**Kick-off: radio-controlled tumbling stunt car**

Sales need a stunt car for children from six up that does more than drive. It should drive both ways and turn. It should rear up and keep driving on its tail, and roll over sideways under power, left or right. It has lights all round and music with its own off switch. The styling theme is a fairground ride at night. Plan on 200,000 cars a year.

**Targets**
- Inside 195 × 160 × 175 mm (length, width, height), for the gift box.
- Under 550 g.
- At least 1.4 m/s on a hard floor, and over a 5 mm door sill.
- 20 minutes' play per charge from a 4.8 V rechargeable supply, at an average of 5 W.
- Recharged within 16 hours, and safe if left on charge.
- Survives a 50 N landing or crash on any wheel, the front or the top, and a hand leaning on the top with 50 N.
- Used indoors and on dry paving.
- EN 71 and EN 62115. The cells come out only with a tool, and the fastener must not get lost.

**Must work with**
- Our present 40 MHz handset, which sends four on/off commands. Range 15 m.
- Household adapters of 9 to 15 V with a 5.5 × 2.1 mm barrel plug.

**Cost**
Works cost US$7.50 for the car, without handset and adapter. Tooling is written off over two years.

**Who makes it**
We are a mid-sized toy maker with our own toolroom, moulding hall, printing and assembly lines. Around us are the usual suppliers: sheet metal, castings, wire and springs, turned and headed parts, rubber, textiles, blow moulding, coatings, electronics, motors, batteries and packaging.

**Design reasoning**

### What the stunts ask for

I size the drives for the 550 g limit, a weight of 5.4 N. I expect the centre of mass 30 mm ahead of the rear axle and 42 mm up; both need confirming on a first car.

- **Rearing up:** 5.4 N × 30 mm = 0.16 N m at the rear axle. The tyres must grip with a friction of 30/42 = 0.71.
- **Rolling over:** the front carries 30% of the weight, 1.6 N. The beam lifts it on the tread of one front wheel, about 55 mm from the centre line, which takes 0.09 N m. Momentum has to carry the car the rest of the way over.
- **Landing:** 50 N at a front wheel, 52.5 mm out, is 2.6 N m. Small plastic gears can't hold that, so something has to give way.

### One movement that steers and tumbles

| Choice | Options | Decision |
|---|---|---|
| Turning and rolling | Steered front axle plus a flipping arm; front beam that spins about the car's long axis | Spinning beam. It does both jobs with one motor, so the car needs two motors instead of three. The cost aim decides this. |
| Driving on the tail | Bare tail; tower with rollers | Tower. Without it the car leans back past upright and scrapes along on the rear edge of its polished shell. |
| Four AA cells | 2 × 2 block; flat row | Flat row. A 29 mm block on the bay's cover would reach z = 37, into the rear motor's housing, which comes down to z = 36. |
| Receiver | Superheterodyne; super-regenerative | Super-regenerative. Four on/off commands at 15 m need no more, and it is cheaper. |

The tyres are 72 mm across and the wheelbase is 100 mm. Two rollers sit at z = 142, 24 mm behind the axle, so the car comes to rest at 89° on rear wheels and rollers. Their tops make the car 155 mm high.

### Rear ratio, squeezed from three sides

Both drives use the same 260-size brushed motor: 13 mN m at stall, 8,200 rpm running. Each gear stage passes about 93%.

| Rear gears | Stall torque at axle | Speed | Result |
|---|---|---|---|
| One stage, 19:1 | – | – | 194 teeth of module 0.5 make a 97 mm wheel, larger than the tyre |
| 10:36 twice | 0.15 N m | 2.4 m/s | No margin for lifting the nose at 550 g |
| **10:44 twice** | 0.22 N m | 1.6 m/s | Chosen |
| 10:50 twice | 0.28 N m | 1.2 m/s | Too slow, and the axle gear cuts into the floor over the cells |

The 44-tooth gear reaches down to z = 24.6. The floor over the cells is at 24.3, so the chassis floor closes the gearbox there.

### Front beam and its safety clutch

Three stages, 10:50, 16:32 and 10:26, give 26:1. That is 315 rpm and 0.013 × 26 × 0.93³ = 0.27 N m at stall, against the 0.09 that lifts the front. The modules rise from 0.5 to 0.6 and 0.8 as the torque grows.

The clutch sits in the ball at the middle of the beam. A flat friction disc would pass only 28 N × 7.7 mm × 0.08 = 0.02 N m, so I use twelve ramped dogs. Their flanks stand 40° from the axis. The spring gives 28 N on the crests, and with greased friction of 0.08 the clutch slips at 28 × 7.7 × tan(50° + 4.6°) = 0.30 N m. The last gear pair then carries 0.30 / 10.4 mm = 29 N.

The beam turns on a 12 mm neck in the gearbox and on a hardened 4 mm shaft that ends inside the ball, about 25 mm further forward. No wire enters the beam, so it can turn endlessly without a slip ring. The lights for the front wheels sit in the chassis nose.

### Axles that take a landing

- Front stub axle, 3 mm: 50 N × 14.5 mm / 2.65 mm³ = 274 MPa at the arm's end.
- Rear axle, 3.5 mm: 50 N × 24.3 mm / 4.21 mm³ = 289 MPa at the bush.

A sideways 50 N at the tread gives more: 50 N × 36 mm / 2.65 mm³ = 679 MPa. Boron steel hardened to class 10.9 yields at 940 MPa and carries all three; the drawings must call for it. The rear axle's ends are 3 mm, so the gear and bushes slide past their knurls. A hexagon sleeve on each end drives the wheel.

### Pieces, materials and processes

At this volume nearly everything is injection moulded.

| Pieces | Material | Process | What it asks of the shape |
|---|---|---|---|
| Chassis halves, battery cover, gearboxes, beam, arm caps, shell, trim | ABS | Injection moulding | Walls near 1.5 mm, draft, screw bosses |
| Hubs | ABS | Injection moulding with slides | Windows flared for the slides |
| Reflector, facet mirror | ABS | Moulding, bright coat | Cemented faces left bare |
| Dome, tower halves | PC | Injection moulding | Gates on hidden or end edges; PC for the leaning hand |
| Prism disc | PS | Injection moulding | Protected under the dome |
| Tyres; rollers | TPE; PP | Injection moulding | Tyre stripped off its core |
| Gears, clutch, sleeves, bushes | Acetal (POM) | Injection moulding | Thinned webs in the large gears |
| Axles, roller pin | 23MnB4 steel | Cold heading, knurling, hardening | Heads and collar upset, no chips |
| Clutch spring | Spring steel | Coiling | Closed ends |
| Two boards | FR4 | Etching, placing, soldering | Routed outline |

The two gearboxes split differently. The rear one opens along its axes, so one half holds both motor and idler pin at their 13.5 mm centres. The front one opens through its axes, because the collar on the beam's neck is wider than its bearing and has to be laid in.

Bought in are the motors, pack, speaker, switches, jack, LEDs, connectors, pins and screws.

### Power and leads

The pack holds 700 mAh. With everything running the car draws 1.8 A. Both motors stalled take 4.2 A, so the pack's leads are AWG 22 and the power switch is rated 6 A. That switch joins the pack to the car or to the charger, never both. Charging is at 70 mA, a tenth of capacity, and the cells must be of a type that bears this when full.

Motors, lights, jack, speaker and music switch get their leads soldered on at the bench, and these plug in along the top edge of the upright receiver board. The pack's in-line plug lies in a pocket above the cells, with enough slack to pull it out of the bay.

### Building and opening it

1. Build the rear drive, and the front drive with its beam, as closed units.
2. Fit jack, switches and speaker to the lower chassis, then screw in both drives.
3. Add the wheel lights and receiver, and plug in the leads.
4. Build tower, upper chassis, roof light, dome and shell into one top. Plug in its lead, set it on and drive four screws.
5. Fit the pack and close its cover.
6. Press on the wheels.

The owner opens only the battery cover, by one captive screw. The wheels are pressed on and are not meant to come off.

### Check against the brief

| Target | Verdict |
|---|---|
| Drive both ways, turn | To be tested: the rear motor reverses, but how sharply the spinning beam swings the nose round is not worked out |
| Lights all round, music with its own switch | Met: a light at each wheel, four in the roof, and a separate music switch |
| Fairground ride at night | For sales to judge: lattice tower, mirrors and lit dome |
| 195 × 160 × 175 mm | Met: 173 × 142 × 155 mm, from the rollers to the front tyres |
| 550 g | To be weighed: estimate 420 g, perhaps 465 g |
| 1.4 m/s | To be tested: 1.6 m/s with 4.8 V at the motor, about 1.5 after the drop in the pack's 0.3 ohm |
| 5 mm sill | To be tested: 6.7 mm clear under the battery cover, but the climb depends on the tyres' grip |
| Rear up, drive on tail | To be tested: 0.18 N m after the pack's drop against 0.16, and grip of 0.71 needed |
| Roll over both ways | To be tested: 0.27 N m against the 0.09 that lifts the front; the full roll depends on momentum |
| 4.8 V, 20 minutes | To be tested: 0.7 Ah / 1.8 A = 23 minutes of steady running, less with many stalls |
| 5 W average | To be tested: 8.6 W with everything on, 4.8 W with the beam at rest; sales must settle the mix |
| 16 h charge, safe if left on | Time met by calculation: 1.4 × 700 / 70 = 14 h. Left on charge: to be tested with the chosen cells; a timer if they can't bear it |
| 9 to 15 V adapters | To be tested: the 5.5 × 2.1 mm jack fits, but the charger isn't in the model yet and must hold 70 mA from 9 to 15 V |
| 50 N landings, crashes and hand | To be tested: the axles hold by calculation if hardened to class 10.9; beam, tower and dome are not proven, and their stresses must be worked out |
| 15 m range with the handset | To be tested |
| Indoors and dry paving | To be tested: the gearboxes are closed but have no seals against grit; felt rings must follow if it gets in |
| EN 71, EN 62115 | To be tested; tool-only access and captive screw are built in |
| US$7.50 | Not costed: parts, labour and moulds, these spread over 400,000 cars, must be added up. Two motors of one type, moulded gears and the simple receiver serve it |

Still open:
- On a slippery floor the rear wheels spin and the nose stays down. I add no ballast, so the tread needs a grippier compound.
- On its tail, the chassis and tower clear the floor by only about 2 mm. Paving can close that gap, so the rear posts and the tower's back must move forward.
- The clutch slips only a tenth above the stalled motor's torque, so spring and grease need control.
- A 50 N crash on one front wheel could bend the 4 mm shaft by about 1 mm if the neck took none of the tilt. This is the first thing to test; if the beam binds, its neck must grow longer.

design.py (build123d, millimetres) builds the pieces and their assembly, and ends with product, the parts list, where each made piece names the folder of its shop programs. Its other words: bodies: what moves as one, the first standing still; joins: how the copies of a body hold; joints: a tree, each at 0 in the pose drawn; holds_by: the pair that keeps a setting, or hand, or load; stops: copies that meet at the end of a range; couples: gears, screws, belts and cables; rolls: how it runs on the floor; rocks: how it rocks; springs: their two ends; cables: drawn only; order: each copy with the way it comes from, and how far; show: about six seconds of the product at work; along: threaded on before the wire is fixed; yearly: how many are made in a year; spec: the ratings, loads, sizes and flows of such a product; turn: leaves its place by turning; drives: what moves each axis. Part 1 of 3:

FILE: design.py
"""Radio-controlled tumbling stunt car. x to its right, y forward, z up; origin on the floor under the rear axle."""

import math
from functools import cache

from build123d import *


# Mouldings
WALL, DRAFT, RIB_DRAFT, SEAT = 1.5, 1, 0.6, 7
GLUE_GAP, SLIP, RUN = 0.15, 0.15, 0.2
GEAR_RUN, SNUG = 0.1, 0.05  # play of the bearings and seats that set a gear mesh
PIN_GRIP, BUSH_GRIP = 0.01, 0.04  # light presses, which strain ABS by under 1%
SCREW_D, PILOT, SCREW_HOLE, BOSS = 2.3, 1.9, 2.5, 5

# Axes
AXLE_Z, WHEELBASE = 36, 100
REAR_WHEEL_X, FRONT_WHEEL_X = 55.5, 52.5
ROLLER_Y, ROLLER_Z, ROLLER_X, WHEELIE = -24, 142, 9.4, 89

# Wheels
CROWN_FLAT, CROWN_R, CROWN_ANGLE, SHOULDER_R, BEAD_R = 2, 16, 29, 9.5, 20.6
GROOVE_R, GROOVE_Z = 21.4, (10.7, 13.3)  # each bead is stretched 4% into a groove behind the hub's rim
TYRE_WALL, TREAD, LUGS = 1.4, 0.9, 10
HUB_R, HUB_HALF, SPOKES, SPOKE_W, SPOKE_ANGLE, DISH = 22.5, 14.5, 5, 7.5, -28, 4.5
BARREL_BORE, BARREL_WINDOW = 20, (16, 13)
HEX, SLEEVE_L, SOCKET, AXLE_TIP = 6.7, 18, (-12, 4), 8.5  # hub drive
AXLE_D, PRESS = 3, 0.06  # each pressed seat has a knurl that stands 0.15 over its shaft; the shafts are drawn plain
AXLE_BORE = AXLE_D + RUN
AXLE_BODY, AXLE_COLLAR = 3.5, (6, 1.2)  # the rear axle is thicker than its knurled ends, so gear and bushes pass them freely
BUSH_D, BUSH_SPIGOT, BUSH_COLLAR, BUSH_NOSE = 5.5, 2.5, 3.8, 1.7
ROLLER_R, ROLLER_W, ROLLER_PIN_D, ROLLER_HUB = 13.1, 12.4, 2.5, (-1, 11.2)

# Chassis
HALF_W, TAIL, TUB_FRONT = 31.5, -30, 47.5
BOTTOM, LEDGE, SEAM, DECK, CHEEK = 6.7, 25, 49, 64.5, 76
BAY_HALF, BAY_REAR, BAY_FRONT, BAY_TOP, COVER_T = 26.9, -13.1, 45.4, 23, 1.3
FLOOR, NOSE_FLOOR, NOSE_TIP = BAY_TOP + COVER_T, 13, 81.2
NOSE_PLAN = [(27, 58.5), (17.5, 64), (17.5, 77.5), (13.5, NOSE_TIP)]
POST, POST_D, POST_FOOT = (26.1, -30.4), 7, 38
SLOTS, SLOT_X, SLOT_PITCH, SLOT_W, SLOT_TOP = 5, 4.6, 4.1, 2.1, 45
SPEAKER_X, SPEAKER_D = 12.5, 27
SIDE_LED_Y, NOSE_LED_Y, LED_Z = -15, 73, 46.3
EAR, EAR_T = (21, 66.5), 2.5  # the shell's front screws
APRON_HALF, APRON_REAR = 35, 42  # closes the shell from below
LOCATOR_X, LOCATOR_Y, LOCATOR_H = HALF_W - WALL - RUN, (30, 36), 2.5
POWER_AT, POWER_SWITCH = (11.8, 51.7), (12.8, 6.8, 6.5, 3, 3, 4.7)  # body, knob, throw and pitch of the tags
MUSIC_AT, MUSIC_SWITCH = (22, 52.5), (8.6, 3.7, 3.6, 1.5, 2, 2.5)
JACK_AT, JACK_NUT, TAG_H = (-14, 54.7), (8, 10, 2), 2.5  # a box spanner has room round the M8x1 panel nut
BOARD_Y, BOARD_T, BOARD_W, BOARD_H, BOARD_NOTCH = -19.9, 1.6, 58.6, 36, (-3.2, 16, 2.6)

# Battery, its cover, and the pocket for its in-line plug
CELL_D, CELL_L, WRAP = 14.5, 50.5, 0.1  # IEC HR6 (AA) at its largest, and the pack's sleeve
PACK_Y, PACK_HALF = 13.5, 2 * CELL_D + WRAP
COVER_HALF, FLANGE_T, FLANGE_H = 27.4, 1.2, 8
TONGUE_X, TONGUE_W, TONGUE_REACH, COVER_SWING = (-19, 0, 19), 12, 2, 35
COVER_SCREW_Y, COVER_TAB_W, COVER_TAB_H = 49.4, 8, 3.6
COVER_SCREW_Z = BOTTOM + COVER_TAB_H - COVER_T
COVER_SCREW_D, COVER_SCREW_L, COVER_WAIST, COVER_COLLAR, COVER_NUT = 2.5, 8, (1.85, 4.5), 2.1, (5, 2)  # ISO 7045 head, ISO 4032 nut
POCKET_Y, POCKET_TOP, LEAD_SLIT_X = (17.6, 32.8), 34, 24
INLINE_W, INLINE_T, INLINE_L, INLINE_PITCH = 11, 7.5, 35, 4.5  # JST EL, two ways, mated

# Gears
MODULE, PRESSURE, SHIFT, BACKLASH, ROOT_FLARE = 0.5, 20, 0.25, 0.05, 0.35
SECOND_MODULE, OUTPUT_MODULE = 0.6, 0.8  # the later front stages stay under 25 MPa until the clutch slips
PINION, REAR_TEETH = 10, 44
FIRST_TEETH, SECOND_TEETH, OUTPUT_TEETH = (50, 16), (32, 10), 26
PIN_D, PIN_L, LAY_PIN_L, SHAFT_D, SHAFT_L = 2, 14, 20, 4, 60
GREASE_POCKET = 1.6
MOTOR_R, MOTOR_L, MOTOR_SHAFT = 11.9, 26.9, 9.5  # 260-size can


def centres(a, b, module=MODULE):
    return module * (a + b) / 2


# Rear gearbox: axes as (y, z)
REAR_IDLER = (0, AXLE_Z + centres(PINION, REAR_TEETH))
REAR_MOTOR = (centres(PINION, REAR_TEETH), REAR_IDLER[1])
CASE_RIM, CASE_BACK, TUBE_END = -20, -9, 25.7
AXLE_GEAR_X, AXLE_GEAR_W = CASE_BACK - WALL - 4, 5
CASE_SCREWS, CASE_PEGS = [(-12.9, 42.8), (21.1, 57.1), (18.9, 40.4)], [(6.8, 61.6), (13.8, 35.4)]
REAR_LUGS, REAR_LUG_Z, LUG_T = [(-4.5, -8), (-25.3, 8)], 32, 2

# Front gearbox: heights of its axes and stations along y
FRONT_MOTOR_Z = AXLE_Z + centres(PINION, FIRST_TEETH[0])
LAYSHAFT_Z = AXLE_Z - centres(FIRST_TEETH[1], SECOND_TEETH[0], SECOND_MODULE)
SHAFT_Y, FRONT_MOTOR_Y, FIRST_Y, LAY_PIN_Y, SECOND_Y, OUTPUT_Y = 44.5, 56.8, 59.6, 56, 63.4, 67.5
FIRST_FACE, SECOND_FACE, OUTPUT_FACE = 3, 3.5, 5
OUTPUT_END = OUTPUT_Y + OUTPUT_FACE
LAY_DRUM = (12, SECOND_Y - 2, SECOND_Y + SECOND_FACE + 2.1)  # radius, from, to
NECK_R, NECK_Y, NECK_WALL, BUMPER_R = 6, (OUTPUT_END + 2, 83), 3.3, 12.5
LID_SCREWS, LID_BOSS = [(48, 29.5), (62.5, 59), (76.5, AXLE_Z + 10), (76.5, AXLE_Z - 10)], 2.3
LID_FLANGE = [(42.2, 40), (42.2, 30), (45.5, 26), (61, 23), (70, 30), (74.5, 44), (74.5, 50), (66, 61), (57, 63.5)]
FRONT_LUG, FRONT_LUG_Z = (17.5, 36.5), 40
KEEPER_W, KEEPER_GAP = 4, 0.5  # the finger over the battery cover's nut, and its room above the screw's tip

# Front beam, about the ball's centre
BALL_R, ARM_END, STUB_HEAD = 17, 38, 15
BEAM_SCREWS, BEAM_FLANGE = [(27, -7), (-27, -7), (0, 9)], 1.3
CAP_X, CAP_R, CAP_BORE, CAP_KEY, KNOB, KNOB_R = 32, 6.3, 9.2, 1.6, (34.5, 9.3), 4.8
BEAM_DOWELS, DOWEL_D = [(16.6, 4.4), (-16.6, 4.4), (16.6, -4.9), (-16.6, -4.9)], 2
BRACE_X, BRACE_CORE, BRACE_CORE_D = 5.4, (11.2, 1.9), 2.2  # cored braces back the stub axles' heads while sleeves and wheels are pressed on
BALL_RING_X, FAN_RIBS, FAN_PITCH = 10.5, 5, 13

# Slip clutch in the ball, as stations along y. Its spring gives 28 N on the crests of twelve 40 degree dogs at R8:
# greased, it slips at 0.3 N m, just over the stalled motor, so a beam that strikes the floor can't strip the teeth.
STEM_D, STEM_HEX, CLUTCH_Y, DOGS_Y, SPRING_Y, BULKHEAD_Y = 8, 6.5, -13.4, -9.2, -6.6, (2.4, 4.6)
CLUTCH_R, DOGS, DOG_H, DOG_FLANK, DOG_W, CLUTCH_EAR = 9.5, 12, 1, 40, 3, (4, 12.3)
CLUTCH_LIFT = DOG_H + RUN
SPRING_WIRE, SPRING_D, SPRING_COILS, SPRING_FREE, SPRING_L = 1.1, 11, 3.5, 14.5, BULKHEAD_Y[0] - SPRING_Y

# Shell: height at y = 0, forward slope, tail, nose, half width, fullness behind and in front
SHELL_ROWS = [
    (SEAM - 9, 0, -30, 87, 38.4, 5, 2.4),
    (SEAM, 0, -29.8, 83, 38.2, 5, 2.43),
    (58, 0.01, -29.6, 77.8, 38, 5, 2.47),
    (67, 0.03, -29.3, 71.9, 37.8, 5, 2.53),
    (74.5, 0.05, -28.8, 67, 37.5, 5, 2.58),
    (79.5, 0.065, -27, 64.2, 36.9, 4.9, 2.6),
    (82.8, 0.075, -22.3, 62.9, 35.9, 4.7, 2.6),
    (84.5, 0.08, -14, 62.3, 34.7, 4.5, 2.6),
]
SHELL_WALL, SHELL_WIDEST, FLAP_TIP = 1.6, 20, 65.2
ARCH = [(-25.6, FLAP_TIP), (-22, 70.8), (-13, 74.7), (0, 74.8), (17, 70.3), (30, 62.7), (39, 53.7), (44, 45)]  # the wheel arch as (y, z)
TURRET, TURRET_R, TURRET_TOP, TURRET_BLEND, CONE_R, CONE_H = (29.5, -6), 7.3, 88.5, 0.8, 5, 8.7
POD, POD_R, POD_TOP = (17, 77), 6, 57.5  # the turrets on the nose
RECESS, RECESS_FRONT = [(25, FLAP_TIP), (19.2, 84)], -11
TOP_SCREW, EAR_H = (26, -6), 1.4  # holds upper chassis, reflector and dome in the shell

# Dome and roof light: height, tail, nose, half width, fullness
DOME_FOOT = CHEEK + EAR_H
DOME_ROWS = [
    (DOME_FOOT, -6.3, 60.5, 32.4, 2.4),
    (84, -6, 59.5, 31.8, 2.35),
    (91, -5.3, 56.2, 30, 2.25),
    (97, -4.2, 50.8, 27, 2.15),
    (101, -3.1, 45.3, 24, 2.05),
    (104, -2, 40, 21, 2),
]
DOME_WALL, RING_Y, RING_R, RING_Z, CAP_RISE = 1.6, 19, 21, 104, 5
MOUND_TOP, DISC_Z, DISC_R, GEM_Z, GEM_R, GEM_RIM, FACETS = 84, 88, 19.5, 100.5, 18.8, 1, 10
ROOF_LEDS, ROOF_LED_R, LIGHT_BOARD_Z, LIGHT_BOARD_D, LIGHT_BOARD_T, LIGHT_SCREW_X = 4, 9.5, 75.8, 32, 1.2, 11
GEM_PEG = 3
TRIM_Y, TRIM_R, BACK_ANGLE, TRIM_PEGS = 26, 29.2, 52, [(19.6, 45.6), (-19.6, 45.6)]

# Tower, storey by storey: height, half width, rear face, front face
TOWER = [
    [(DECK, 23.9, -27.6, -11.5), (86, 17.3, -32.3, -13.8)],
    [(86, 17.8, -33.6, -12.8), (93.7, 18.6, -34.1, -12)],
    [(93.7, 14.3, -32.9, -15), (102, 11.9, -32.6, -16.2), (112, 10.4, -32.4, -17), (128, 9.6, -32, -17.4)],
    [(128, 7.3, -29.6, -18.6), (146.5, 6.4, -28.4, -18.8)],
]
TOWER_WALL, LATTICE_W, LATTICE_H = 1.6, 1, 0.6
TOWER_PADS = [(-12.9, 88.6), (12.9, 88.6), (15.6, 74.3), (1.9, 135.5)]  # round pads on the rear face as (x, z)
TOWER_PEGS, TOWER_SCREW_Y, TOWER_PILOT, AERIAL = [89.5, 123.5], -21.3, 2, (-6.8, -14.6)
TOWER_TOE_X, TOWER_TOE_Y = (12.3, 17.8), (-27.5, -26.2)  # two toes on the rear face stand in slots of the deck
TOWER_TAB_X, TOWER_TAB_Y = (20.2, 23), (ROLLER_Y, -17)
WING_X, WING_Y, WING_Z = 22.8, (-19.6, -14.2), (80.3, 82.7)  # the wings by which the shell braces the tower

UP, DOWN, RIGHT, LEFT, FORE, AFT = (0, 0, 1), (0, 0, -1), (1, 0, 0), (-1, 0, 0), (0, 1, 0), (0, -1, 0)
CUT, SIDES = Mode.SUBTRACT, (1, -1)
ON_BASE = (Align.CENTER, Align.CENTER, Align.MIN)


def level(z):
    """Plane for (x, y), facing up."""
    return Plane.XY.offset(z)


def across(y):
    """Plane for (x, z), facing aft."""
    return Plane.XZ.offset(-y)


def along(x):
    """Plane for (y, z), facing right."""
    return Plane.YZ.offset(x)


def polar(r, degrees):
    return r * math.cos(math.radians(degrees)), r * math.sin(math.radians(degrees))


def both_sides(half):
    return [*half, *[(-u, v) for u, v in reversed(half) if u]]


def outline(points, plane=Plane.XY, radius=0, inset=0):
    with BuildSketch(plane) as s:
        Polygon(*points, align=None)
        if radius:
            fillet(s.vertices(), radius)
        if inset:
            offset(amount=-inset, kind=Kind.INTERSECTION)
    return s.sketch


def panel(u0, u1, v0, v1, plane=Plane.XY, radius=0):
    (u0, u1), (v0, v1) = sorted((u0, u1)), sorted((v0, v1))
    return outline([(u0, v0), (u1, v0), (u1, v1), (u0, v1)], plane, radius)


def notch(u, v, radius, top, plane):
    """A U round (u, v) that opens toward top, with draft on its cheeks."""
    mouth = radius + abs(top - v) * math.tan(math.radians(RIB_DRAFT))
    with BuildSketch(plane) as s:
        with BuildLine():
            ThreePointArc((u - radius, v), (u, v - math.copysign(radius, top - v)), (u + radius, v))
            Polyline((u + radius, v), (u + mouth, top), (u - mouth, top), (u - radius, v))
        make_face()
    return s.sketch


def hexagon(flats, plane, turn=0):
    with BuildSketch(plane) as s:
        RegularPolygon(flats / 2, 6, major_radius=False, rotation=turn)
    return s.sketch


def pegs(places, way, d, length, draft=RIB_DRAFT, mode=Mode.ADD):
    """Round bosses or holes that run along way from each place, narrowing by the draft."""
    with Locations(*[Plane(at, z_dir=way) for at in places]):
        if draft:
            Cone(d / 2, d / 2 - length * math.tan(math.radians(draft)), length, align=ON_BASE, mode=mode)
        else:
            Cylinder(d / 2, length, align=ON_BASE, mode=mode)


def pilots(places, way, depth):
    """Cored holes for tapping screws."""
    pegs(places, way, PILOT, depth, RIB_DRAFT + 0.1, CUT)


def turned(profile, at=(0, 0, 0), way=UP, mode=Mode.ADD):
    """Revolves (radius, height) points about the axis that runs along way through at."""
    frame = Plane(at, z_dir=way)
    revolve(outline(profile, Plane(at, x_dir=frame.x_dir, z_dir=-frame.y_dir)), Axis(at, way), mode=mode)


def seat_bore(d, length, lead=0):
    """Profile of a bore that is straight for its seat and then opens with draft; lead is a chamfer at its start."""
    r = d / 2
    start = [(r + lead, 0), (r, lead)] if lead else [(r, 0)]
    return [(0, 0), *start, (r, SEAT), (r + 0.15, SEAT + 0.3), (r + 0.15 + (length - SEAT) * math.tan(math.radians(DRAFT)), length), (0, length)]


def drum(r, start, end, lean=2):
    """Profile of a drum from start to end whose end faces lean in, for a mould that opens across its axis."""
    sag = r * math.tan(math.radians(lean))
    return [(0, start), (1, start), (r, start + sag), (r, end - sag), (1, end), (0, end)]


def oval(z, slope, tail, nose, half, full_rear, full_front, widest):
    """A smooth closed plan on a plane that drops forward by slope; fullness 2 is an ellipse, 6 nearly square."""
    points = []
    for k in range(48):
        c, s = polar(1, 90 + 7.5 * k)
        n, reach = (full_front, nose - widest) if s > 0 else (full_rear, widest - tail)
        r = (abs(c) ** n + abs(s) ** n) ** (-1 / n)
        y = widest + reach * r * s
        points.append(Vector(half * r * c, y, z - slope * y))
    return Face(Wire([Edge.make_spline(points, periodic=True, parameters=list(range(49)))]))


# ---------------------------------------------------------------- chassis


def tub_plan(inset=0, front=TUB_FRONT):
    return panel(inset - HALF_W, HALF_W - inset, TAIL + inset, front - inset, level(SEAM), 3 - inset)


def nose_plan(rear, inset=0):
    return outline(both_sides([(NOSE_PLAN[0][0], rear - inset), *NOSE_PLAN]), level(SEAM), 2.5, inset)


def chin(grow):
    """The bulge under the nose that makes room for the second gear."""
    r, start, end = LAY_DRUM
    return drum(r + grow, start - grow, end + grow)


@cache
def lower_room():
    """The inside of the lower chassis, which reaches down behind the pack to the ledge for the cover's tongues."""
    with BuildPart() as p:
        extrude(tub_plan(WALL), LEDGE + WALL - SEAM, taper=DRAFT)
        extrude(panel(-BAY_HALF, BAY_HALF, BAY_REAR, BAY_FRONT, level(LEDGE + WALL)), FLOOR - LEDGE - WALL)
        extrude(nose_plan(BAY_FRONT - 5, WALL), FLOOR - SEAM, taper=DRAFT)
        extrude(nose_plan(BAY_FRONT + 1.1, WALL), NOSE_FLOOR + WALL - SEAM, taper=DRAFT)
        turned(chin(0.3), (0, 0, LAYSHAFT_Z), FORE)
        loft([panel(-BAY_HALF, BAY_HALF, -19.7, BAY_REAR, level(LEDGE + WALL)), panel(0.3 - BAY_HALF, BAY_HALF - 0.3, BAY_REAR - TONGUE_REACH - 0.15, BAY_REAR, level(BOTTOM + COVER_T - 0.1))])
        extrude(panel(-BAY_HALF - COVER_T, BAY_HALF + COVER_T, POCKET_Y[0] - WALL, POCKET_Y[1] + WALL, level(FLOOR)), POCKET_TOP + COVER_T - FLOOR, taper=RIB_DRAFT, mode=CUT)
    return p.part


@cache
def plug_pocket():
    """Room over the pack for its in-line plug and the slack of the lead, with a cradle for the plug."""
    rear, front = POCKET_Y
    with BuildPart() as p:
        extrude(panel(0.2 - BAY_HALF, BAY_HALF - 0.2, rear, front, level(BAY_TOP)), POCKET_TOP - BAY_TOP, taper=RIB_DRAFT)
        extrude(panel(-12, 8, rear + INLINE_T + 0.5, rear + INLINE_T + 0.5 + WALL, level(POCKET_TOP)), -7, taper=RIB_DRAFT, mode=CUT)
        for s in SIDES:
            extrude(panel(s * (INLINE_L / 2 + 0.2), s * (INLINE_L / 2 + 0.2 + WALL), rear - 1, rear + 2.2, level(POCKET_TOP)), -7, taper=RIB_DRAFT, mode=CUT)
    return p.part


@cache
def rim_notches():
    """Room in the rim for the axle's bushes, the wheel lights and the beam's bearing."""
    with BuildPart() as p:
        for s in SIDES:
            wall = along(s * (HALF_W - 1))
            extrude(notch(0, AXLE_Z, (BUSH_D + RUN) / 2, SEAM, wall), 1.2, both=True)
            extrude(notch(SIDE_LED_Y, LED_Z, 2.55, SEAM, wall), 1.2, both=True)
            extrude(panel(SIDE_LED_Y - 7, SIDE_LED_Y + 8, LED_Z + 0.5, SEAM, wall), 1.2, both=True)
            extrude(notch(NOSE_LED_Y, LED_Z, 2.55, SEAM, along(s * (NOSE_PLAN[1][0] + 5))), 7.2, both=True)
        extrude(notch(0, AXLE_Z, NECK_R + NECK_WALL + 0.1, SEAM, across(NOSE_TIP + 2)), 4.5)
    return p.part


@cache
def make_lower_chassis():
    posts = [(s * POST[0], POST[1], SEAM) for s in SIDES]
    ears = [(s * EAR[0], EAR[1], SEAM) for s in SIDES]
    rear_bosses = [(x, y, REAR_LUG_Z) for x, y in REAR_LUGS]
    front_bosses = [(s * FRONT_LUG[0], FRONT_LUG[1], FRONT_LUG_Z) for s in SIDES]
    tab_top, inner_floor, flange_top = BOTTOM + COVER_TAB_H, NOSE_FLOOR + WALL, BOTTOM + COVER_T + FLANGE_H + 0.1
    switches = [(Plane((*POWER_AT, inner_floor)), POWER_SWITCH), (Plane((*MUSIC_AT, inner_floor), x_dir=FORE), MUSIC_SWITCH)]
    z, slope, tail, nose, half, *full = SHELL_ROWS[1]
    with BuildPart() as apron:
        extrude(oval(z, slope, tail, nose - 1, half - 1, *full, SHELL_WIDEST), WALL, dir=DOWN)
        extrude(panel(-APRON_HALF, APRON_HALF, APRON_REAR, nose, level(SEAM + 1)), -WALL - 2, mode=Mode.INTERSECT)
        pegs([(s * POD[0], POD[1], SEAM) for s in SIDES], DOWN, 2 * POD_R - 1.6, WALL, 0)
    with BuildPart() as p:
        extrude(tub_plan(), LEDGE - SEAM, taper=DRAFT)
        fillet(p.edges().group_by(Axis.Z)[0], 1)
        loft([panel(-29, 29, -16.2, BAY_FRONT + 1.5, level(BOTTOM), 1.5), panel(-29.3, 29.3, -21, BAY_FRONT + 1.9, level(LEDGE + 1), 1.5)])
        extrude(nose_plan(BAY_FRONT - 3), NOSE_FLOOR - SEAM, taper=DRAFT)  # nose
        turned(chin(0.3 + WALL), (0, 0, LAYSHAFT_Z), FORE)
        add(apron.part)
        pegs(posts, DOWN, POST_D, SEAM - POST_FOOT)
        for s in SIDES:  # ears for the shell's front screws
            extrude(panel(s * 13, s * (EAR[0] + 3), EAR[1] - 3, EAR[1] + 3, level(SEAM), 2.5), -EAR_T)
        extrude(panel(-4.2, 4.2, BAY_FRONT - 2, COVER_SCREW_Y + 4.2, level(inner_floor), 3.5), tab_top - inner_floor, taper=DRAFT)
        add(lower_room(), mode=CUT)

        # Battery bay for four AA cells, with rebates for the cover's flanges, ribs behind the pack and the plug's pocket
        loft([panel(-BAY_HALF, BAY_HALF, BAY_REAR, BAY_FRONT, level(BOTTOM)), panel(0.2 - BAY_HALF, BAY_HALF - 0.2, BAY_REAR, BAY_FRONT - 0.2, level(BAY_TOP))], mode=CUT)
        extrude(panel(-COVER_HALF - RUN, COVER_HALF + RUN, BAY_REAR, BAY_FRONT - 0.3, level(BOTTOM)), flange_top - BOTTOM, taper=RIB_DRAFT, mode=CUT)
        extrude(panel(-COVER_TAB_W / 2 - 0.4, COVER_TAB_W / 2 + 0.4, BAY_FRONT - 1, COVER_SCREW_Y, level(BOTTOM)), COVER_TAB_H, taper=DRAFT, mode=CUT)
        stop = PACK_Y - PACK_HALF - 0.1
        for s in SIDES:
            x = s * TONGUE_X[-1] / 2
            loft([panel(x - 0.7, x + 0.7, stop - 0.5, stop + 0.05, level(BOTTOM + 3)), panel(x - 0.55, x + 0.55, stop - 3, stop - 0.1, level(BAY_TOP - 4))])
        add(plug_pocket(), mode=CUT)
        extrude(panel(LEAD_SLIT_X - 0.9, LEAD_SLIT_X + 0.9, POCKET_Y[1] - 4.2, POCKET_Y[1] - 0.3, level(POCKET_TOP)), COVER_T, mode=CUT)

        # Gearbox bosses with their gussets, motor stop, board slots, speaker ribs, and seats for switches and nut
        pegs(rear_bosses, DOWN, BOSS, REAR_LUG_Z - FLOOR, -RIB_DRAFT)
        pegs(front_bosses, DOWN, BOSS, FRONT_LUG_Z - FLOOR, -RIB_DRAFT)
        for x, y, z in front_bosses:
            loft([panel(x - 0.7, x + 0.7, y, y + 8.5, level(FLOOR)), panel(x - 0.5, x + 0.5, y, y + 2.8, level(z - 0.5))])
            extrude(panel(x - 2.2, x + 2.2, POCKET_Y[1] + 0.5, y, level(FLOOR)), POCKET_TOP - FLOOR, taper=RIB_DRAFT)
        extrude(panel(CASE_BACK + MOTOR_L + 1.9, HALF_W - 0.9, REAR_MOTOR[0] - 0.95, REAR_MOTOR[0] + 0.95, level(LEDGE)), SEAM - LEDGE - 1, taper=RIB_DRAFT)
        extrude(panel(CASE_BACK + MOTOR_L + 1.9, BAY_HALF, REAR_MOTOR[0] - 0.95, REAR_MOTOR[0] + 0.95, level(LEDGE)), FLOOR - LEDGE)
        for s in SIDES:
            for y in (BOARD_Y - WALL - SLIP, BOARD_Y + BOARD_T + SLIP):
                extrude(panel(s * (BAY_HALF + 0.2), s * (HALF_W - 0.7), y, y + WALL, level(LEDGE + WALL)), 14, taper=RIB_DRAFT)
            x = SPEAKER_X + s * 10
            extrude(panel(x - 1.5, x + 1.5, TAIL + 4.5, TAIL + 6.1, level(LEDGE + WALL)), 10, taper=RIB_DRAFT)
        extrude(panel(-4.2, MUSIC_AT[0] + 3.4, BAY_FRONT + 1, POWER_AT[1] + 1.8, level(inner_floor), 0.8), 2.5)
        for seat, (length, width, *_) in switches:
            extrude(panel(-length / 2 - 1.4, length / 2 + 1.4, -width / 2 - 1.4, width / 2 + 1.4, seat, 0.8), 2.5)
        for seat, (length, width, _, knob, throw, _) in switches:
            extrude(panel(-length / 2 - SLIP, length / 2 + SLIP, -width / 2 - SLIP, width / 2 + SLIP, seat), 2.5, mode=CUT)
            extrude(panel(-(knob + throw + 1) / 2, (knob + throw + 1) / 2, -knob / 2 - 0.4, knob / 2 + 0.4, seat), -WALL, mode=CUT)
        extrude(hexagon(COVER_NUT[0] - PRESS, Plane((0, COVER_SCREW_Y, inner_floor))), 2.5, mode=CUT)

        # Speaker slots
        for k in range(SLOTS):
            x = SLOT_X + k * SLOT_PITCH
            half = [(SLOT_W / 2 + 0.1, LEDGE - 1), (SLOT_W / 2 - 0.15, SLOT_TOP)]
            extrude(outline([(x + u, z) for u, z in both_sides(half)], across(TAIL + 2)), 2.2, mode=CUT)
        add(rim_notches(), mode=CUT)

        pilots(posts + rear_bosses + front_bosses, DOWN, 7.2)
        pegs([(x, y, BAY_TOP) for x, y, z in front_bosses], UP, 2.6, 8.6, mode=CUT)
        pegs(ears, DOWN, SCREW_HOLE, EAR_T, 0, CUT)
        pegs([(0, COVER_SCREW_Y, tab_top)], UP, COVER_SCREW_D + 0.8, inner_floor - tab_top, mode=CUT)
        pegs([(*JACK_AT, NOSE_FLOOR)], UP, 8.2, WALL, 0, CUT)  # M8 charging jack
    return p.part


@cache
def upper_room():
    with BuildPart() as p:
        extrude(tub_plan(WALL, TUB_FRONT + 10), CHEEK - WALL - SEAM, taper=DRAFT)
        roof = [(TAIL, SEAM), (70, SEAM), (70, CHEEK), (RECESS_FRONT + 2, CHEEK), (RECESS_FRONT + 1.8, DECK - WALL), (TAIL + 3.2, DECK - WALL), (TAIL, DECK - 5)]
        extrude(outline(roof, Plane.YZ), HALF_W, both=True, mode=Mode.INTERSECT)
    return p.part


@cache
def make_upper_chassis():
    posts = [(s * POST[0], POST[1], SEAM) for s in SIDES]
    flank = [(TAIL - 5, SEAM), (43, SEAM), (42.8, 57), (22, CHEEK), (-12, CHEEK), (-16, 74.3), (-21, 69.6), (-24, DECK), (TAIL + 2.5, DECK), (TAIL - 5, DECK - 8.2)]
    with BuildPart() as p:
        extrude(tub_plan(front=TUB_FRONT + 10), CHEEK - SEAM, taper=DRAFT)
        add(upper_room(), mode=CUT)
        pegs(posts, UP, POST_D, DECK - SEAM)
        extrude(outline(flank, Plane.YZ), HALF_W, both=True, mode=Mode.INTERSECT)
        extrude(panel(1.9 - HALF_W, HALF_W - 1.9, TAIL - 5, RECESS_FRONT + 0.5, level(CHEEK)), DECK - CHEEK, taper=DRAFT, mode=CUT)  # the tower's deck
        extrude(panel(-22.5, 22.5, RECESS_FRONT + 2, 30, level(CHEEK)), -WALL, mode=CUT)  # open under the roof light
        for s in SIDES:  # tongues hold the axle's bushes down, tabs locate the front
            extrude(panel(s * (HALF_W - WALL), s * HALF_W, -BUSH_D / 2, BUSH_D / 2, level(SEAM)), AXLE_Z + 1.8 - SEAM, taper=RIB_DRAFT)
            extrude(panel(s * (LOCATOR_X - 1.2), s * LOCATOR_X, *LOCATOR_Y, level(SEAM)), -LOCATOR_H)
            extrude(panel(s * (LOCATOR_X - 1.2), s * (HALF_W - 0.9), *LOCATOR_Y, level(SEAM)), LOCATOR_H)
            extrude(panel(s * (TOWER_TAB_X[0] - RUN), s * (TOWER_TAB_X[1] + RUN), TOWER_TAB_Y[0] - SLIP, TOWER_TAB_Y[1] + SLIP, level(DECK)), -3, mode=CUT)
            extrude(panel(s * (TOWER_TOE_X[0] - RUN), s * (TOWER_TOE_X[1] + RUN), TOWER_TOE_Y[0] - 0.1, TOWER_TOE_Y[1] + RUN, level(DECK)), -3, mode=CUT)
        pegs([(-HALF_W, 0, AXLE_Z)], RIGHT, BUSH_D + RUN, 2 * HALF_W, 0, CUT)
        pegs([(x, y, SEAM + 2) for x, y, z in posts], UP, 4.6, DECK - SEAM, -RIB_DRAFT, CUT)
        pegs(posts, UP, SCREW_HOLE, 2, 0, CUT)
        pegs([(s * TOP_SCREW[0], TOP_SCREW[1], CHEEK) for s in SIDES] + [(0, TOWER_SCREW_Y, DECK), (*AERIAL, DECK)], DOWN, SCREW_HOLE, WALL, 0, CUT)
    return p.part


@cache
def make_battery_cover():
    """A tray, stiffened by flanges on three sides, that swings shut about its three tongues."""
    rear, front, tip = BAY_REAR + 0.25, PACK_Y + PACK_HALF + RUN + FLANGE_T, BAY_REAR - TONGUE_REACH
    inner, top, edge = COVER_HALF - FLANGE_T, COVER_T + FLANGE_H, BAY_FRONT - 0.5
    flanges = [(inner, front - FLANGE_T), (inner, rear + 1), (COVER_HALF, rear + 1), (COVER_HALF, front)]
    tongue = [(tip, COVER_T), (tip, COVER_T + 0.9), (tip + 0.4, 2 * COVER_T), (rear + 0.2, 2 * COVER_T), (rear + 2, COVER_T)]
    with BuildPart() as p:
        extrude(outline(both_sides(flanges), level(COVER_T)), FLANGE_H, dir=UP, taper=RIB_DRAFT)
        extrude(outline([(rear + 1, COVER_T), (rear + 9, top), (rear, top), (rear, COVER_T)], Plane.YZ), COVER_HALF, both=True, mode=CUT)
        extrude(outline([(rear + 1, 0), (edge, 0), (edge, COVER_T), (rear, COVER_T)], Plane.YZ), COVER_HALF, both=True)
        for x in TONGUE_X:
            extrude(outline(tongue, along(x)), TONGUE_W / 2, both=True)
        with BuildSketch(level(COVER_T)) as tab:
            with Locations((0, COVER_SCREW_Y)):
                Circle(COVER_TAB_W / 2)
                Rectangle(COVER_TAB_W, COVER_SCREW_Y - front + 0.6, align=(Align.CENTER, Align.MAX))
        extrude(tab.sketch, -COVER_T)
        extrude(tab.sketch, COVER_TAB_H - COVER_T, taper=DRAFT)
        with Locations(*[(0, front - 4 - 2.5 * k, 0) for k in range(3)]):  # thumb grip
            Box(16, 1.2, 0.3, align=ON_BASE, mode=CUT)
        pegs([(0, COVER_SCREW_Y, 0)], UP, 5.5, COVER_TAB_H - COVER_T, DRAFT, CUT)
        pegs([(0, COVER_SCREW_Y, 0)], UP, COVER_COLLAR, COVER_TAB_H, 0, CUT)  # smaller than the screw's thread, which is driven through it once
    return p.part


# ---------------------------------------------------------------- shell, dome and roof light


@cache
def shell_body(wall=0):
    """The shell's outer body, or what lies so far inside it."""
    sink, flank = (0, 0, 0, 0, 0.15, 0.45, 0.8, 1), (1, 1, 1, 1, 0.97, 0.88, 0.72, 0.6)
    with BuildPart() as p:
        loft([oval(z - wall * d, slope, tail + wall * f, nose - 1.2 * wall * f, half - wall * f, *full, SHELL_WIDEST)
              for (z, slope, tail, nose, half, *full), d, f in zip(SHELL_ROWS, sink, flank)])
        split(bisect_by=level(SEAM - wall))
    return p.part


def dome_plan(z, grow=0):
    foot, tail, nose, half, full = DOME_ROWS[0]
    return oval(z, 0, tail - grow, nose + grow, half + grow, full, full, (tail + nose) / 2)


def bullet(radius, height, foot):
    """Profile of a round-nosed cone on a foot below its base."""
    with BuildSketch(Plane.XZ) as s:
        with BuildLine():
            Spline((radius, 0), (0.8 * radius, 0.6 * height), (0, height), tangents=[(-0.08, 1), (-1, 0)])
            Polyline((0, height), (0, -foot), (radius + 0.03 * foot, -foot), (radius, 0))
        make_face()
    return s.sketch


def turret(radius, height, wall=0):
    """A drum with its finned cone, about its own axis at the height of the drum's top."""
    cone, rise = (size * radius / TURRET_R for size in (CONE_R, CONE_H))
    with BuildPart() as p:
        pegs([(0, 0, -height)], UP, 2 * (radius - wall), height - wall, DRAFT)
        if not wall:
            fillet(p.edges().group_by(Axis.Z)[-1], radius / TURRET_R)
        revolve(bullet(cone - wall, rise - wall, 2), Axis.Z)
        if not wall:
            with PolarLocations(0, 4):
                add(Solid.make_loft([panel(0.4 * cone, 1.19 * cone, -0.7, 0.7, level(-0.3)).wire(), panel(0.4 * cone, 0.74 * cone, -0.45, 0.45, level(0.62 * rise)).wire()]))
    return p.part


def turrets(wall=0):
    """Two behind the dome and two on the nose."""
    kinds = [(TURRET, TURRET_R, CHEEK, TURRET_TOP, 0), (POD, POD_R, SEAM, POD_TOP, 45)]
    return [Pos(s * x, y, top) * Rot(0, 0, turn) * turret(radius, top - foot, wall) for (x, y), radius, foot, top, turn in kinds for s in SIDES]


def under_shell(grow=0):
    """What the wheel arches and the tower's recess take out of the shell."""
    (x0, z0), (x1, z1) = RECESS
    lean = (x0 - x1) / (z1 - z0)
    with BuildPart() as p:
        with BuildSketch(Plane.YZ):
            with BuildLine():
                arch = [(y * (1 + grow / 40), z + grow) for y, z in ARCH]
                Spline(arch)
                Polyline(arch[0], (-60, arch[0][1]), (-60, arch[-1][1]), arch[-1])
            make_face()
        extrude(amount=60, both=True)
        extrude(outline(both_sides([(x0 + 2 * lean + grow, z0 - 2), (x1 - 3 * lean + grow, z1 + 3)]), across(RECESS_FRONT + grow)), 49)
    return p.part


@cache
def make_shell():
    seats = [(s * TOP_SCREW[0], TOP_SCREW[1], DOME_FOOT + EAR_H) for s in SIDES]
    ears = [(s * EAR[0], EAR[1], SEAM) for s in SIDES]
    with BuildPart() as skin:
        add([shell_body(SHELL_WALL / 2), *turrets(WALL / 2)])
    with BuildPart() as bosses:
        pegs(ears, UP, BOSS, 22, -RIB_DRAFT)
        with Locations(*[Plane(at, x_dir=(-s, 0, 0), z_dir=UP) for s, at in zip(SIDES, seats)]):  # the rear bosses run on into the cones
            Cone(BOSS / 2, BOSS / 2 + 0.3, 17, align=ON_BASE)
        for s in SIDES:  # webs tie the front bosses to the wall
            for reach in (FORE, (s, 0, 0)):
                extrude(panel(0, 14, -0.45, 0.45, Plane((s * EAR[0], EAR[1], SEAM + 0.5), x_dir=reach, z_dir=UP)), 18, taper=-RIB_DRAFT)
        for s in SIDES:  # ribs hold the front gearbox's neck down; pockets take the tower's wings, and are tied to the screws
            extrude(panel(s * 4.2, s * 5.8, NOSE_TIP - 3, NOSE_TIP + 1, level(SEAM)), 9, taper=-RIB_DRAFT)
            extrude(panel(s * (WING_X - 4), s * (WING_X + 2.4), WING_Y[0] - 2.4, WING_Y[1] + 2.7, level(WING_Z[0] - 1)), 7, taper=-DRAFT)
            extrude(panel(s * (WING_X + 0.2), s * (WING_X + 2.2), WING_Y[1], TOP_SCREW[1] + 6, level(DOME_FOOT + EAR_H)), 10, taper=-RIB_DRAFT)
            extrude(panel(0, s * (WING_X + SLIP), WING_Y[0] - SLIP, WING_Y[1] + SLIP, level(WING_Z[1] + SLIP)), -4, taper=-RIB_DRAFT, mode=CUT)
        add(skin.part, mode=Mode.INTERSECT)
        split(bisect_by=level(SEAM))
    with BuildPart() as p:
        add(shell_body())
        add(turrets())
        fillet(p.edges(Select.NEW).filter_by_position(Axis.Z, CHEEK, TURRET_TOP), TURRET_BLEND)
        extrude(panel(-TURRET[0] + 3, TURRET[0] - 3, RECESS_FRONT + 1.9, RECESS_FRONT + 3.6, level(TURRET_TOP - 5)), 4.8, taper=DRAFT)
        add(shell_body(SHELL_WALL), mode=CUT)
        add(turrets(WALL), mode=CUT)
        add(bosses.part)
        add(under_shell(), mode=CUT)
        extrude(dome_plan(CHEEK + 0.5, SLIP), 10, dir=UP, mode=CUT)
        pilots(seats, UP, 8)
        pilots(ears, UP, 12.5)
    return p.part


@cache
def dome_body(wall=0):
    sink, flank = (0.7, 0, 0.15, 0.35, 0.55, 0.65), (1, 1, 0.97, 0.92, 0.83, 0.75)
    with BuildPart() as p:
        loft([oval(z - wall * d, 0, tail + wall, nose - wall * f, half - wall * f, full, full, (tail + nose) / 2)
              for (z, tail, nose, half, full), d, f in zip(DOME_ROWS, sink, flank)])
        with BuildSketch(Plane.XZ.offset(-RING_Y)):
            rim, foot = RING_R - 1 - wall, RING_Z - 0.65 * wall
            with BuildLine():
                TangentArc((0, RING_Z + CAP_RISE - wall), (rim, foot), tangent=(1, 0))
                Polyline((rim, foot), (rim, foot - 0.5), (0, foot - 0.5), (0, RING_Z + CAP_RISE - wall))
            make_face()
        revolve(axis=Axis((0, RING_Y, 0), UP))
    return p.part


def light_ear(side, z):
    """The ear by which dome or reflector reaches its screw."""
    with BuildSketch(level(z)) as s:
        SlotCenterPoint((side * (TOP_SCREW[0] - 3), TOP_SCREW[1] + 4), (side * TOP_SCREW[0], TOP_SCREW[1]), 5.6)
    return s.sketch


@cache
def make_dome():
    with BuildPart() as p:
        add(dome_body())
        turned([(RING_R - 1.6, RING_Z - 0.6), (RING_R + 0.1, RING_Z - 0.6), (RING_R + 0.4, RING_Z + 0.05), (RING_R + 0.2, RING_Z + 0.7), (RING_R - 0.5, RING_Z + 1.2), (RING_R - 1.6, RING_Z + 0.9)], (0, RING_Y, 0))
        for s in SIDES:  # ears, and tabs that lie under the shell's rim
            extrude(light_ear(s, DOME_FOOT), EAR_H)
            extrude(panel(s * 30, s * (DOME_ROWS[0][3] + 1.1), SHELL_WIDEST, SHELL_WIDEST + 7, level(DOME_FOOT)), 2.9)
        add(dome_body(DOME_WALL), mode=CUT)
        pegs([(s * TOP_SCREW[0], TOP_SCREW[1], DOME_FOOT) for s in SIDES], UP, SCREW_HOLE, EAR_H, 0, CUT)
    return p.part


def gem(rings):
    """A faceted solid about z through (radius, height, count) rings, each turned half a facet against the last."""
    count = rings[0][2]
    corners = [(*polar(r, (k + i / 2) * 360 / count), z) for i, (r, z, _) in enumerate(rings) for k in range(count)]
    return ConvexPolyhedron(corners, mode=Mode.PRIVATE)


def mound(wall=0):
    """The reflector's faceted hill."""
    return Pos(0, RING_Y + 1, 0) * gem([(23.6 - wall * 0.4, DOME_FOOT - 0.1 - wall, 16), (20.6 - wall * 0.4, 81.4 - wall, 16), (16.2 - wall * 0.4, MOUND_TOP - wall, 16)])

@cache
def make_reflector():
    y = RING_Y + 1
    seats = [(s * LIGHT_SCREW_X, y, LIGHT_BOARD_Z + LIGHT_BOARD_T) for s in SIDES]
    with BuildPart() as p:
        extrude(dome_plan(CHEEK), EAR_H, dir=UP)
        for s in SIDES:
            extrude(light_ear(s, CHEEK), EAR_H)
        add(mound())
        with Locations((0, y, DOME_FOOT)):  # rays in front of the hill
            with PolarLocations(26, 5, start_angle=62, angular_range=56, endpoint=True):
                Box(9, 1.2, 1.2, align=ON_BASE)
        mirror_board = Solid.make_loft([panel(-0.8, 0.8, -6, 6).wire(), panel(-0.55, 0.55, -4.4, 4.4, level(12.4)).wire()])
        with Locations((0, TRIM_Y, DOME_FOOT)):  # one behind each seat back
            with PolarLocations(TRIM_R - 7.4, 2, start_angle=BACK_ANGLE, angular_range=180 - 2 * BACK_ANGLE, endpoint=True):
                add(mirror_board)
        add(mound(EAR_H), mode=CUT)
        pegs([(0, RING_Y, MOUND_TOP)], UP, 6.5, DISC_Z - MOUND_TOP, DRAFT)
        pegs([(0, RING_Y, DISC_Z)], UP, GEM_PEG, 4.2, 0)
        pegs([(0, RING_Y, MOUND_TOP - EAR_H)], UP, 3.6, 4, DRAFT, CUT)
        pegs(seats, UP, BOSS - 0.4, MOUND_TOP - 1 - seats[0][2], -RIB_DRAFT)  # for the light board
        pilots(seats, UP, 5.6)
        with Locations((0, y, MOUND_TOP - EAR_H)):
            with PolarLocations(ROOF_LED_R, ROOF_LEDS, start_angle=45):
                Cylinder(2.8, EAR_H, align=ON_BASE, mode=CUT)
        pegs([(0, 50, CHEEK)], DOWN, 3, CHEEK - FRONT_MOTOR_Z - MOTOR_R - 1.7)  # stands on the front gearbox
        pegs([(s * TOP_SCREW[0], TOP_SCREW[1], CHEEK) for s in SIDES], UP, SCREW_HOLE, EAR_H, 0, CUT)
        pegs([(x, v, CHEEK) for x, v in TRIM_PEGS], UP, 2, EAR_H, 0, CUT)
    return p.part


@cache
def make_prism_disc():
    bore = (GEM_PEG + GLUE_GAP) / 2
    with BuildPart() as p:
        turned([(bore, 0), (DISC_R, 0), (DISC_R - 0.1, 2.8), (DISC_R - 1.4, 2.8), (DISC_R - 1.6, 1.3), (bore, 1.3)])
        prism = Solid.make_loft([outline([(-0.5, 1.2), (0.5, 1.2), (0, 1.6)], along(5)).wire(), outline([(-1.9, 1.2), (1.9, 1.2), (0, 2.7)], along(DISC_R - 1)).wire()])
        with PolarLocations(0, 24):
            add(prism)
        with PolarLocations(DISC_R, 24, start_angle=7.5):  # scalloped rim
            Cylinder(0.6, 2.8, align=ON_BASE, mode=CUT)
    return p.part


def gem_crown(wall=0):
    """A star of triangular facets: ridges run to the rim's corners, valleys end between them."""
    ring = lambda r, z, turn: [(*polar(r, (k + turn) * 360 / FACETS), z) for k in range(FACETS + 1)]
    rim, ridge, valley = ring(GEM_R - 0.8 * wall, -0.7 * wall, 0), ring(10.5, 5.3 - wall, 0), ring(12, 3 - wall, 0.5)
    apex = (0, 0, 6.6 - wall)
    facets = [rim[:-1]]
    for k in range(FACETS):
        around = [apex, ridge[k], rim[k], rim[k + 1], ridge[k + 1], apex]
        facets += [(valley[k], a, b) for a, b in zip(around, around[1:])]
    return Solid(Shell([Face(Wire.make_polygon(corners)) for corners in facets]))


@cache
def make_facet_mirror():
    stem = GEM_Z - DISC_Z - 1.3
    with BuildPart() as p:
        add(gem_crown())
        with BuildSketch():
            RegularPolygon(GEM_R, FACETS)
        extrude(amount=-GEM_RIM)
        add(gem_crown(WALL), mode=CUT)
        pegs([(0, 0, -stem)], UP, 5.4, stem + 5.2, -RIB_DRAFT)
        pegs([(0, 0, -stem)], UP, GEM_PEG + GLUE_GAP, 2.9, 0, CUT)
        pegs([(0, 0, 2.9 - stem)], UP, GEM_PEG + GLUE_GAP, stem + 1.8, mode=CUT)
    return p.part


@cache
def make_trim():
    """A horseshoe round the front of the hill, with two seat backs."""
    section = [(TRIM_R, 0), (TRIM_R - 0.3, 5), (TRIM_R - 5.5, 8.2), (TRIM_R - 5.5, 6.7), (TRIM_R - 1.5, 4.2), (TRIM_R - 1.3, 0)]
    with BuildPart() as p:
        revolve(outline(section, Plane.XZ.rotated((0, 0, -20))), Axis.Z, 220)
        back = Solid.make_loft([panel(-0.8, 0.8, -6, 6, level(6.9)).wire(), panel(-0.65, 0.45, -4.8, 4.8, level(13.5)).wire()])
        with PolarLocations(TRIM_R - 4.6, 2, start_angle=BACK_ANGLE, angular_range=180 - 2 * BACK_ANGLE, endpoint=True):
            add(back)
        feet = [(x, y - TRIM_Y, 0) for x, y in TRIM_PEGS]
        pegs(feet, UP, 2.3, 5, -RIB_DRAFT)
        pegs(feet, DOWN, 2 - GLUE_GAP, EAR_H + 0.6, 0)
    return p.part


# ---------------------------------------------------------------- tower and rollers


def tower_side(rows, grow=0):
    """The tower's flank through (height, half width, rear, front) rows."""
    return outline([(rear - grow, z) for z, w, rear, front in rows] + [(front + grow, z) for z, w, rear, front in reversed(rows)], Plane.YZ)


def storey(rows, way, wide=0, deep=0):
    """Half a storey from the parting aft (way 1) or forward (-1), widened and deepened by so much."""
    with BuildPart() as p:
        extrude(outline(both_sides([(w + wide, z) for z, w, *_ in rows]), across(ROLLER_Y)), way * 13, taper=RIB_DRAFT)
        extrude(tower_side(rows, deep), 30, both=True, mode=Mode.INTERSECT)
    return p.part


def tower_room(way, wall=TOWER_WALL):
    (foot, knee), (sill, rail), shaft, (neck, top) = TOWER
    lift = lambda row, dz: (row[0] + dz, *row[1:])
    rows = [lift(foot, -1), knee, lift(sill, wall), lift(rail, -2 * wall), lift(shaft[0], -wall + 0.1), *shaft[1:-1], lift(shaft[-1], -wall), lift(neck, -wall + 0.1), lift(top, -wall)]
    return storey(rows, way, -wall, -wall)


def bars(lines, plane):
    with BuildSketch(plane) as s:
        for a, b in lines:
            SlotCenterPoint(((a[0] + b[0]) / 2, (a[1] + b[1]) / 2), b, LATTICE_W)
    return s.sketch


def braced(a, b, c, d, star=False):
    """Bars of a framed bay a-b-c-d with a cross, and for a star its middle lines."""
    middle = lambda p, q: ((p[0] + q[0]) / 2, (p[1] + q[1]) / 2)
    return [(a, c), (b, d), (c, d), (b, c), (d, a)] + ([(middle(a, b), middle(c, d)), (middle(b, c), middle(d, a))] if star else [])


def face_lattice():
    """Bars on the tower's rear and front, storey by storey."""
    leg = braced((7.7, 68.5), (20, 68.5), (16.3, 80.5), (6.3, 80.5), True) + [((0, 74.5), (7, 74.5)), ((0, 80.5), (6.3, 80.5)), ((0, 83.3), (15.6, 83.3))]
    shaft = (braced((0, 95), (12.4, 95), (10.4, 102), (0, 102), True) + braced((0, 102), (10.4, 102), (8.9, 112.5), (0, 112.5), True)
             + braced((0, 112.5), (8.9, 112.5), (8.2, 124), (0, 124)))
    top = [((x, 129.5), (x * 0.9, 141)) for x in (0, 2.6, 5.4)] + [((0, 141), (4.9, 141))]
    spine = lambda z0, z1: [((0.45, z0), (0.45, z1))]
    rails = [((0, 86.8), (16.9, 86.8)), ((0, 92.9), (17.6, 92.9)), ((16.9, 86.8), (17.6, 92.9))]
    return [leg + spine(66.5, 84.8), rails + spine(86.8, 92.9), shaft, top]


def flank_lattice(way):
    """Bars on one half's flanks, as (y, z), storey by storey."""
    bay = lambda z0, z1, reach: braced((ROLLER_Y - way, z0), (ROLLER_Y - way * reach, z0), (ROLLER_Y - way * reach, z1), (ROLLER_Y - way, z1))
    return [bay(75, 83.5, 4.8) if way > 0 else bay(67, 75, 9) + bay(75, 83.5, 9), [], bay(95.5, 104, 6) + bay(104, 114, 5.8) + bay(114, 125.5, 5.6), []]


def tower_half(way):
    with BuildPart() as p:
        for rows, face, flank in zip(TOWER, face_lattice(), flank_lattice(way)):
            lap = [(rows[0][0] - 0.4 * (rows[0][0] > 90), *rows[0][1:]), *rows[1:-1], (rows[-1][0] + 0.4 * (rows[-1][0] < 90), *rows[-1][1:])]
            add(storey(lap, way))
            both = face + [((-a[0], a[1]), (-b[0], b[1])) for a, b in face if a[0] or b[0]]
            with BuildPart() as relief:
                extrude(bars(both, across(ROLLER_Y)), way * 14)
                extrude(tower_side(rows, LATTICE_H), 30, both=True, mode=Mode.INTERSECT)
            if flank:
                with BuildPart():
                    extrude(bars(flank, Plane.YZ), 30, both=True)
                    add(storey(rows, way, LATTICE_H - 0.1), mode=Mode.INTERSECT)
        with Locations((0, ROLLER_Y, ROLLER_Z)):
            Cylinder(3, 2 * (ROLLER_X + ROLLER_HUB[0] - 0.3), rotation=(0, 90, 0))
        split(bisect_by=across(ROLLER_Y), keep=Keep.TOP if way > 0 else Keep.BOTTOM)
        add(tower_room(way), mode=CUT)
        pegs([(-10, ROLLER_Y, ROLLER_Z)], RIGHT, ROLLER_PIN_D + 0.2, 20, 0, CUT)
    return p.part


def tower_depth(z, way):
    """From the parting to the middle of the rear (way 1) or front wall at that height."""
    a, b = next((a, b) for rows in TOWER for a, b in zip(rows, rows[1:]) if a[0] <= z <= b[0])
    k = 2 if way > 0 else 3
    return abs(a[k] + (b[k] - a[k]) * (z - a[0]) / (b[0] - a[0]) - ROLLER_Y) - TOWER_WALL / 2


@cache
def make_tower_rear():
    with BuildPart() as p:
        add(tower_half(1))
        for z in TOWER_PEGS:
            pegs([(0, ROLLER_Y, z)], AFT, 3.6, tower_depth(z, 1), -RIB_DRAFT)
            pegs([(0, ROLLER_Y, z)], FORE, 2.4 - GLUE_GAP, 2.8, 0)
        for s in SIDES:
            extrude(panel(*[s * x for x in TOWER_TOE_X], *TOWER_TOE_Y, level(DECK - WALL)), WALL + 0.4)
        for x, z in TOWER_PADS:
            pegs([(x, ROLLER_Y - tower_depth(z, 1), z)], AFT, 4.2, TOWER_WALL / 2 + LATTICE_H + 0.2, 3)
    return p.part


@cache
def make_tower_front():
    with BuildPart() as p:
        add(tower_half(-1))
        for z in TOWER_PEGS:
            pegs([(0, ROLLER_Y, z)], FORE, 4.8, tower_depth(z, -1), -RIB_DRAFT)
            pegs([(0, ROLLER_Y, z)], FORE, 2.4, 3.2, 0, CUT)
            pegs([(0, ROLLER_Y + 3.2, z)], FORE, 2.4, tower_depth(z, -1) - 3.9, mode=CUT)
        wall = TOWER[0][0][3]
        extrude(panel(-2.5, 2.5, DECK, DECK + 8.5, across(ROLLER_Y)), ROLLER_Y - wall + 1.2, taper=-RIB_DRAFT)  # screw boss, cored from the front
        split(bisect_by=level(DECK))
        extrude(panel(-1.3, 1.3, DECK + 1.3, DECK + 7.2, across(wall + 1)), wall - TOWER_SCREW_Y - 1.4, taper=RIB_DRAFT, mode=CUT)
        pegs([(0, TOWER_SCREW_Y, DECK)], UP, TOWER_PILOT, 7.2, RIB_DRAFT + 0.1, CUT)
        root = TOWER[0][1][1] + 0.6
        extrude(panel(-root, root, WING_Z[0] + 0.4, WING_Z[1] - 0.4, across(WING_Y[1])), 7.4, taper=RIB_DRAFT)  # cross beam and wings
        for s in SIDES:
            extrude(panel(*WING_Y, *WING_Z, along(s * root)), s * (WING_X - root), taper=RIB_DRAFT)
            tab = [s * x for x in TOWER_TAB_X]  # it stands in a slot of the deck, on a sill inside the flank
            extrude(panel(*tab, DECK - WALL, DECK + 0.5, across(ROLLER_Y)), ROLLER_Y - TOWER_TAB_Y[1], taper=RIB_DRAFT)
            extrude(outline([(tab[0] - s * 0.4, DECK + 0.2), (tab[1] + s * 0.3, DECK + 0.2), (tab[1] - s * 0.6, DECK + 3), (tab[0] - s * 0.4, DECK + 1.5)], across(wall - 1)), wall - 1 - ROLLER_Y, taper=RIB_DRAFT)
    return p.part


@cache
def make_roller():
    """A cup, open toward the tower, with a dished outer face."""
    start, end = ROLLER_HUB
    with BuildPart() as p:
        pegs([(0, 0, 0)], UP, 2 * ROLLER_R, ROLLER_W, DRAFT)
        fillet(p.edges().group_by(Axis.Z)[-1], 2.6)
        turned([(3.3, ROLLER_W), (3.5, ROLLER_W - 3), (8.6, ROLLER_W - 3), (9.1, ROLLER_W)], mode=CUT)
        pegs([(0, 0, end)], UP, 7, 3, 0, CUT)
        with Locations((0, 0, ROLLER_W - 3)):
            with PolarLocations(6, 3, start_angle=50):
                Box(5.6, 1, 0.9, align=ON_BASE)
        turned([(2.9, 0), (ROLLER_R - 1.3, 0), (ROLLER_R - 1.6, ROLLER_W - 2.8), (ROLLER_R - 2.7, ROLLER_W - 1.6), (9.9, ROLLER_W - 4.4), (3.05, ROLLER_W - 4.4)], mode=CUT)
        pegs([(0, 0, start)], UP, 5.8, -start, 0)
        turned(seat_bore(ROLLER_PIN_D - PRESS, end - start), (0, 0, end), DOWN, CUT)
    return p.part


ROLLER_PIN_L = 2 * (ROLLER_X + ROLLER_HUB[1])


@cache
def make_roller_pin():
    r = ROLLER_PIN_D / 2
    with BuildPart() as p:
        with BuildSketch(Plane.XZ):
            with BuildLine():
                Polyline((2.5, 0.4), (2.5, 0), (r, 0), (r, 0.3 - ROLLER_PIN_L), (r - 0.3, -ROLLER_PIN_L), (0, -ROLLER_PIN_L), (0, 1.6))
                TangentArc((0, 1.6), (2.5, 0.4), tangent=(1, 0))
            make_face()
        revolve(axis=Axis.Z)
    return p.part


# ---------------------------------------------------------------- wheels


def carcass(grow=0):
    """The tyre without its tread, filled to the axis, with its skin moved out by grow."""
    centre = Vector(AXLE_Z - TREAD - CROWN_R, CROWN_FLAT)
    shoulder = centre + Vector(*polar(CROWN_R - SHOULDER_R, CROWN_ANGLE))
    with BuildPart() as p:
        with BuildSketch(Plane.XZ):
            with BuildLine():
                crown = CenterArc(centre, CROWN_R + grow, 0, CROWN_ANGLE)
                wall = CenterArc(shoulder, SHOULDER_R + grow, CROWN_ANGLE, 112 - CROWN_ANGLE)
                mirror([crown, wall], Plane.XZ)
                Line(crown @ 0, crown @ 0 - Vector(0, 2 * CROWN_FLAT))
                r, z, _ = wall @ 1
                Polyline((r, z), (0, z), (0, -z), (r, -z))
            make_face()
        revolve(axis=Axis.Z)
    return p.part


@cache
def make_tyre():
    inner, outer = GROOVE_Z[0] + 0.1, GROOVE_Z[1] - 0.1
    with BuildPart() as lug:  # a leaf on the crown that ends in two ribs down the wall
        with BuildSketch(along(33)):
            with BuildLine():
                ThreePointArc((-15.5, 3), (-3, 3.9), (9.5, 10.5))
                Line((9.5, 10.5), (9.3, 11.3))
                Line((9.3, 11.3), (2, 10))
                ThreePointArc((2, 10), (-6, 5.7), (-15.5, 3.9))
                Line((-15.5, 3.9), (-15.5, 3))
            make_face()
        extrude(amount=4.5, dir=(1, -0.1, 0.3), both=True)
        with Locations(Rot(0, 0, 8.5)):
            with Locations((31.2, 0, 9.4)):
                with GridLocations(0, 3.2, 1, 2):
                    Box(12, 1.6, 8, align=ON_BASE)
    with BuildPart() as hollow:
        add(carcass(-TYRE_WALL))
        for s in SIDES:  # the beads
            turned([(0, s * inner), (BEAD_R + 2.8, s * inner), (BEAD_R + 4.8, s * 16), (0, s * 16)], mode=CUT)
    with BuildPart() as rib:  # the centre rib swerves to one side at each lug
        with BuildSketch(along(30)):
            Polygon((-12, 0), (12, 0), (6.5, 1.8), (-6.5, 1.8), align=None)
        bulge = extrude(amount=7, mode=Mode.PRIVATE)
        with PolarLocations(0, LUGS // 2):
            add([bulge, Rot(180, 0, 0) * Rot(0, 0, 360 / LUGS) * bulge])
        turned([(AXLE_Z - 2, -2), (AXLE_Z, -2), (AXLE_Z, 2), (AXLE_Z - 2, 2)], mode=Mode.INTERSECT)
        turned([(AXLE_Z - 2, -1), (AXLE_Z, -0.6), (AXLE_Z, 0.6), (AXLE_Z - 2, 1)])
    with BuildPart() as p:
        with PolarLocations(0, LUGS, start_angle=10):
            add([lug.part, lug.part.mirror(Plane.XY)])
        add(carcass(TREAD), mode=Mode.INTERSECT)
        add(carcass())
        add(rib.part)
        add(hollow.part, mode=CUT)
        turned([(0, 16), (HUB_R + 0.2, 16), (HUB_R + 0.1, outer), (BEAD_R, outer), (BEAD_R, -outer), (HUB_R + 0.1, -outer), (HUB_R + 0.2, -16), (0, -16)], mode=CUT)
    return p.part


def barrel_window():
    """Window through the barrel, flared so that a slide half a pitch off its axis can draw it."""
    (w, h), flare = BARREL_WINDOW, math.tan(math.radians(180 / SPOKES + 2))
    with BuildPart() as p:
        loft([panel(-w / 2 - flare * d, w / 2 + flare * d, -8 - d / 15, h - 8 + d / 15, along(BARREL_BORE + 0.3 + d), 3) for d in (-2.6, 2.4)])
    return p.part
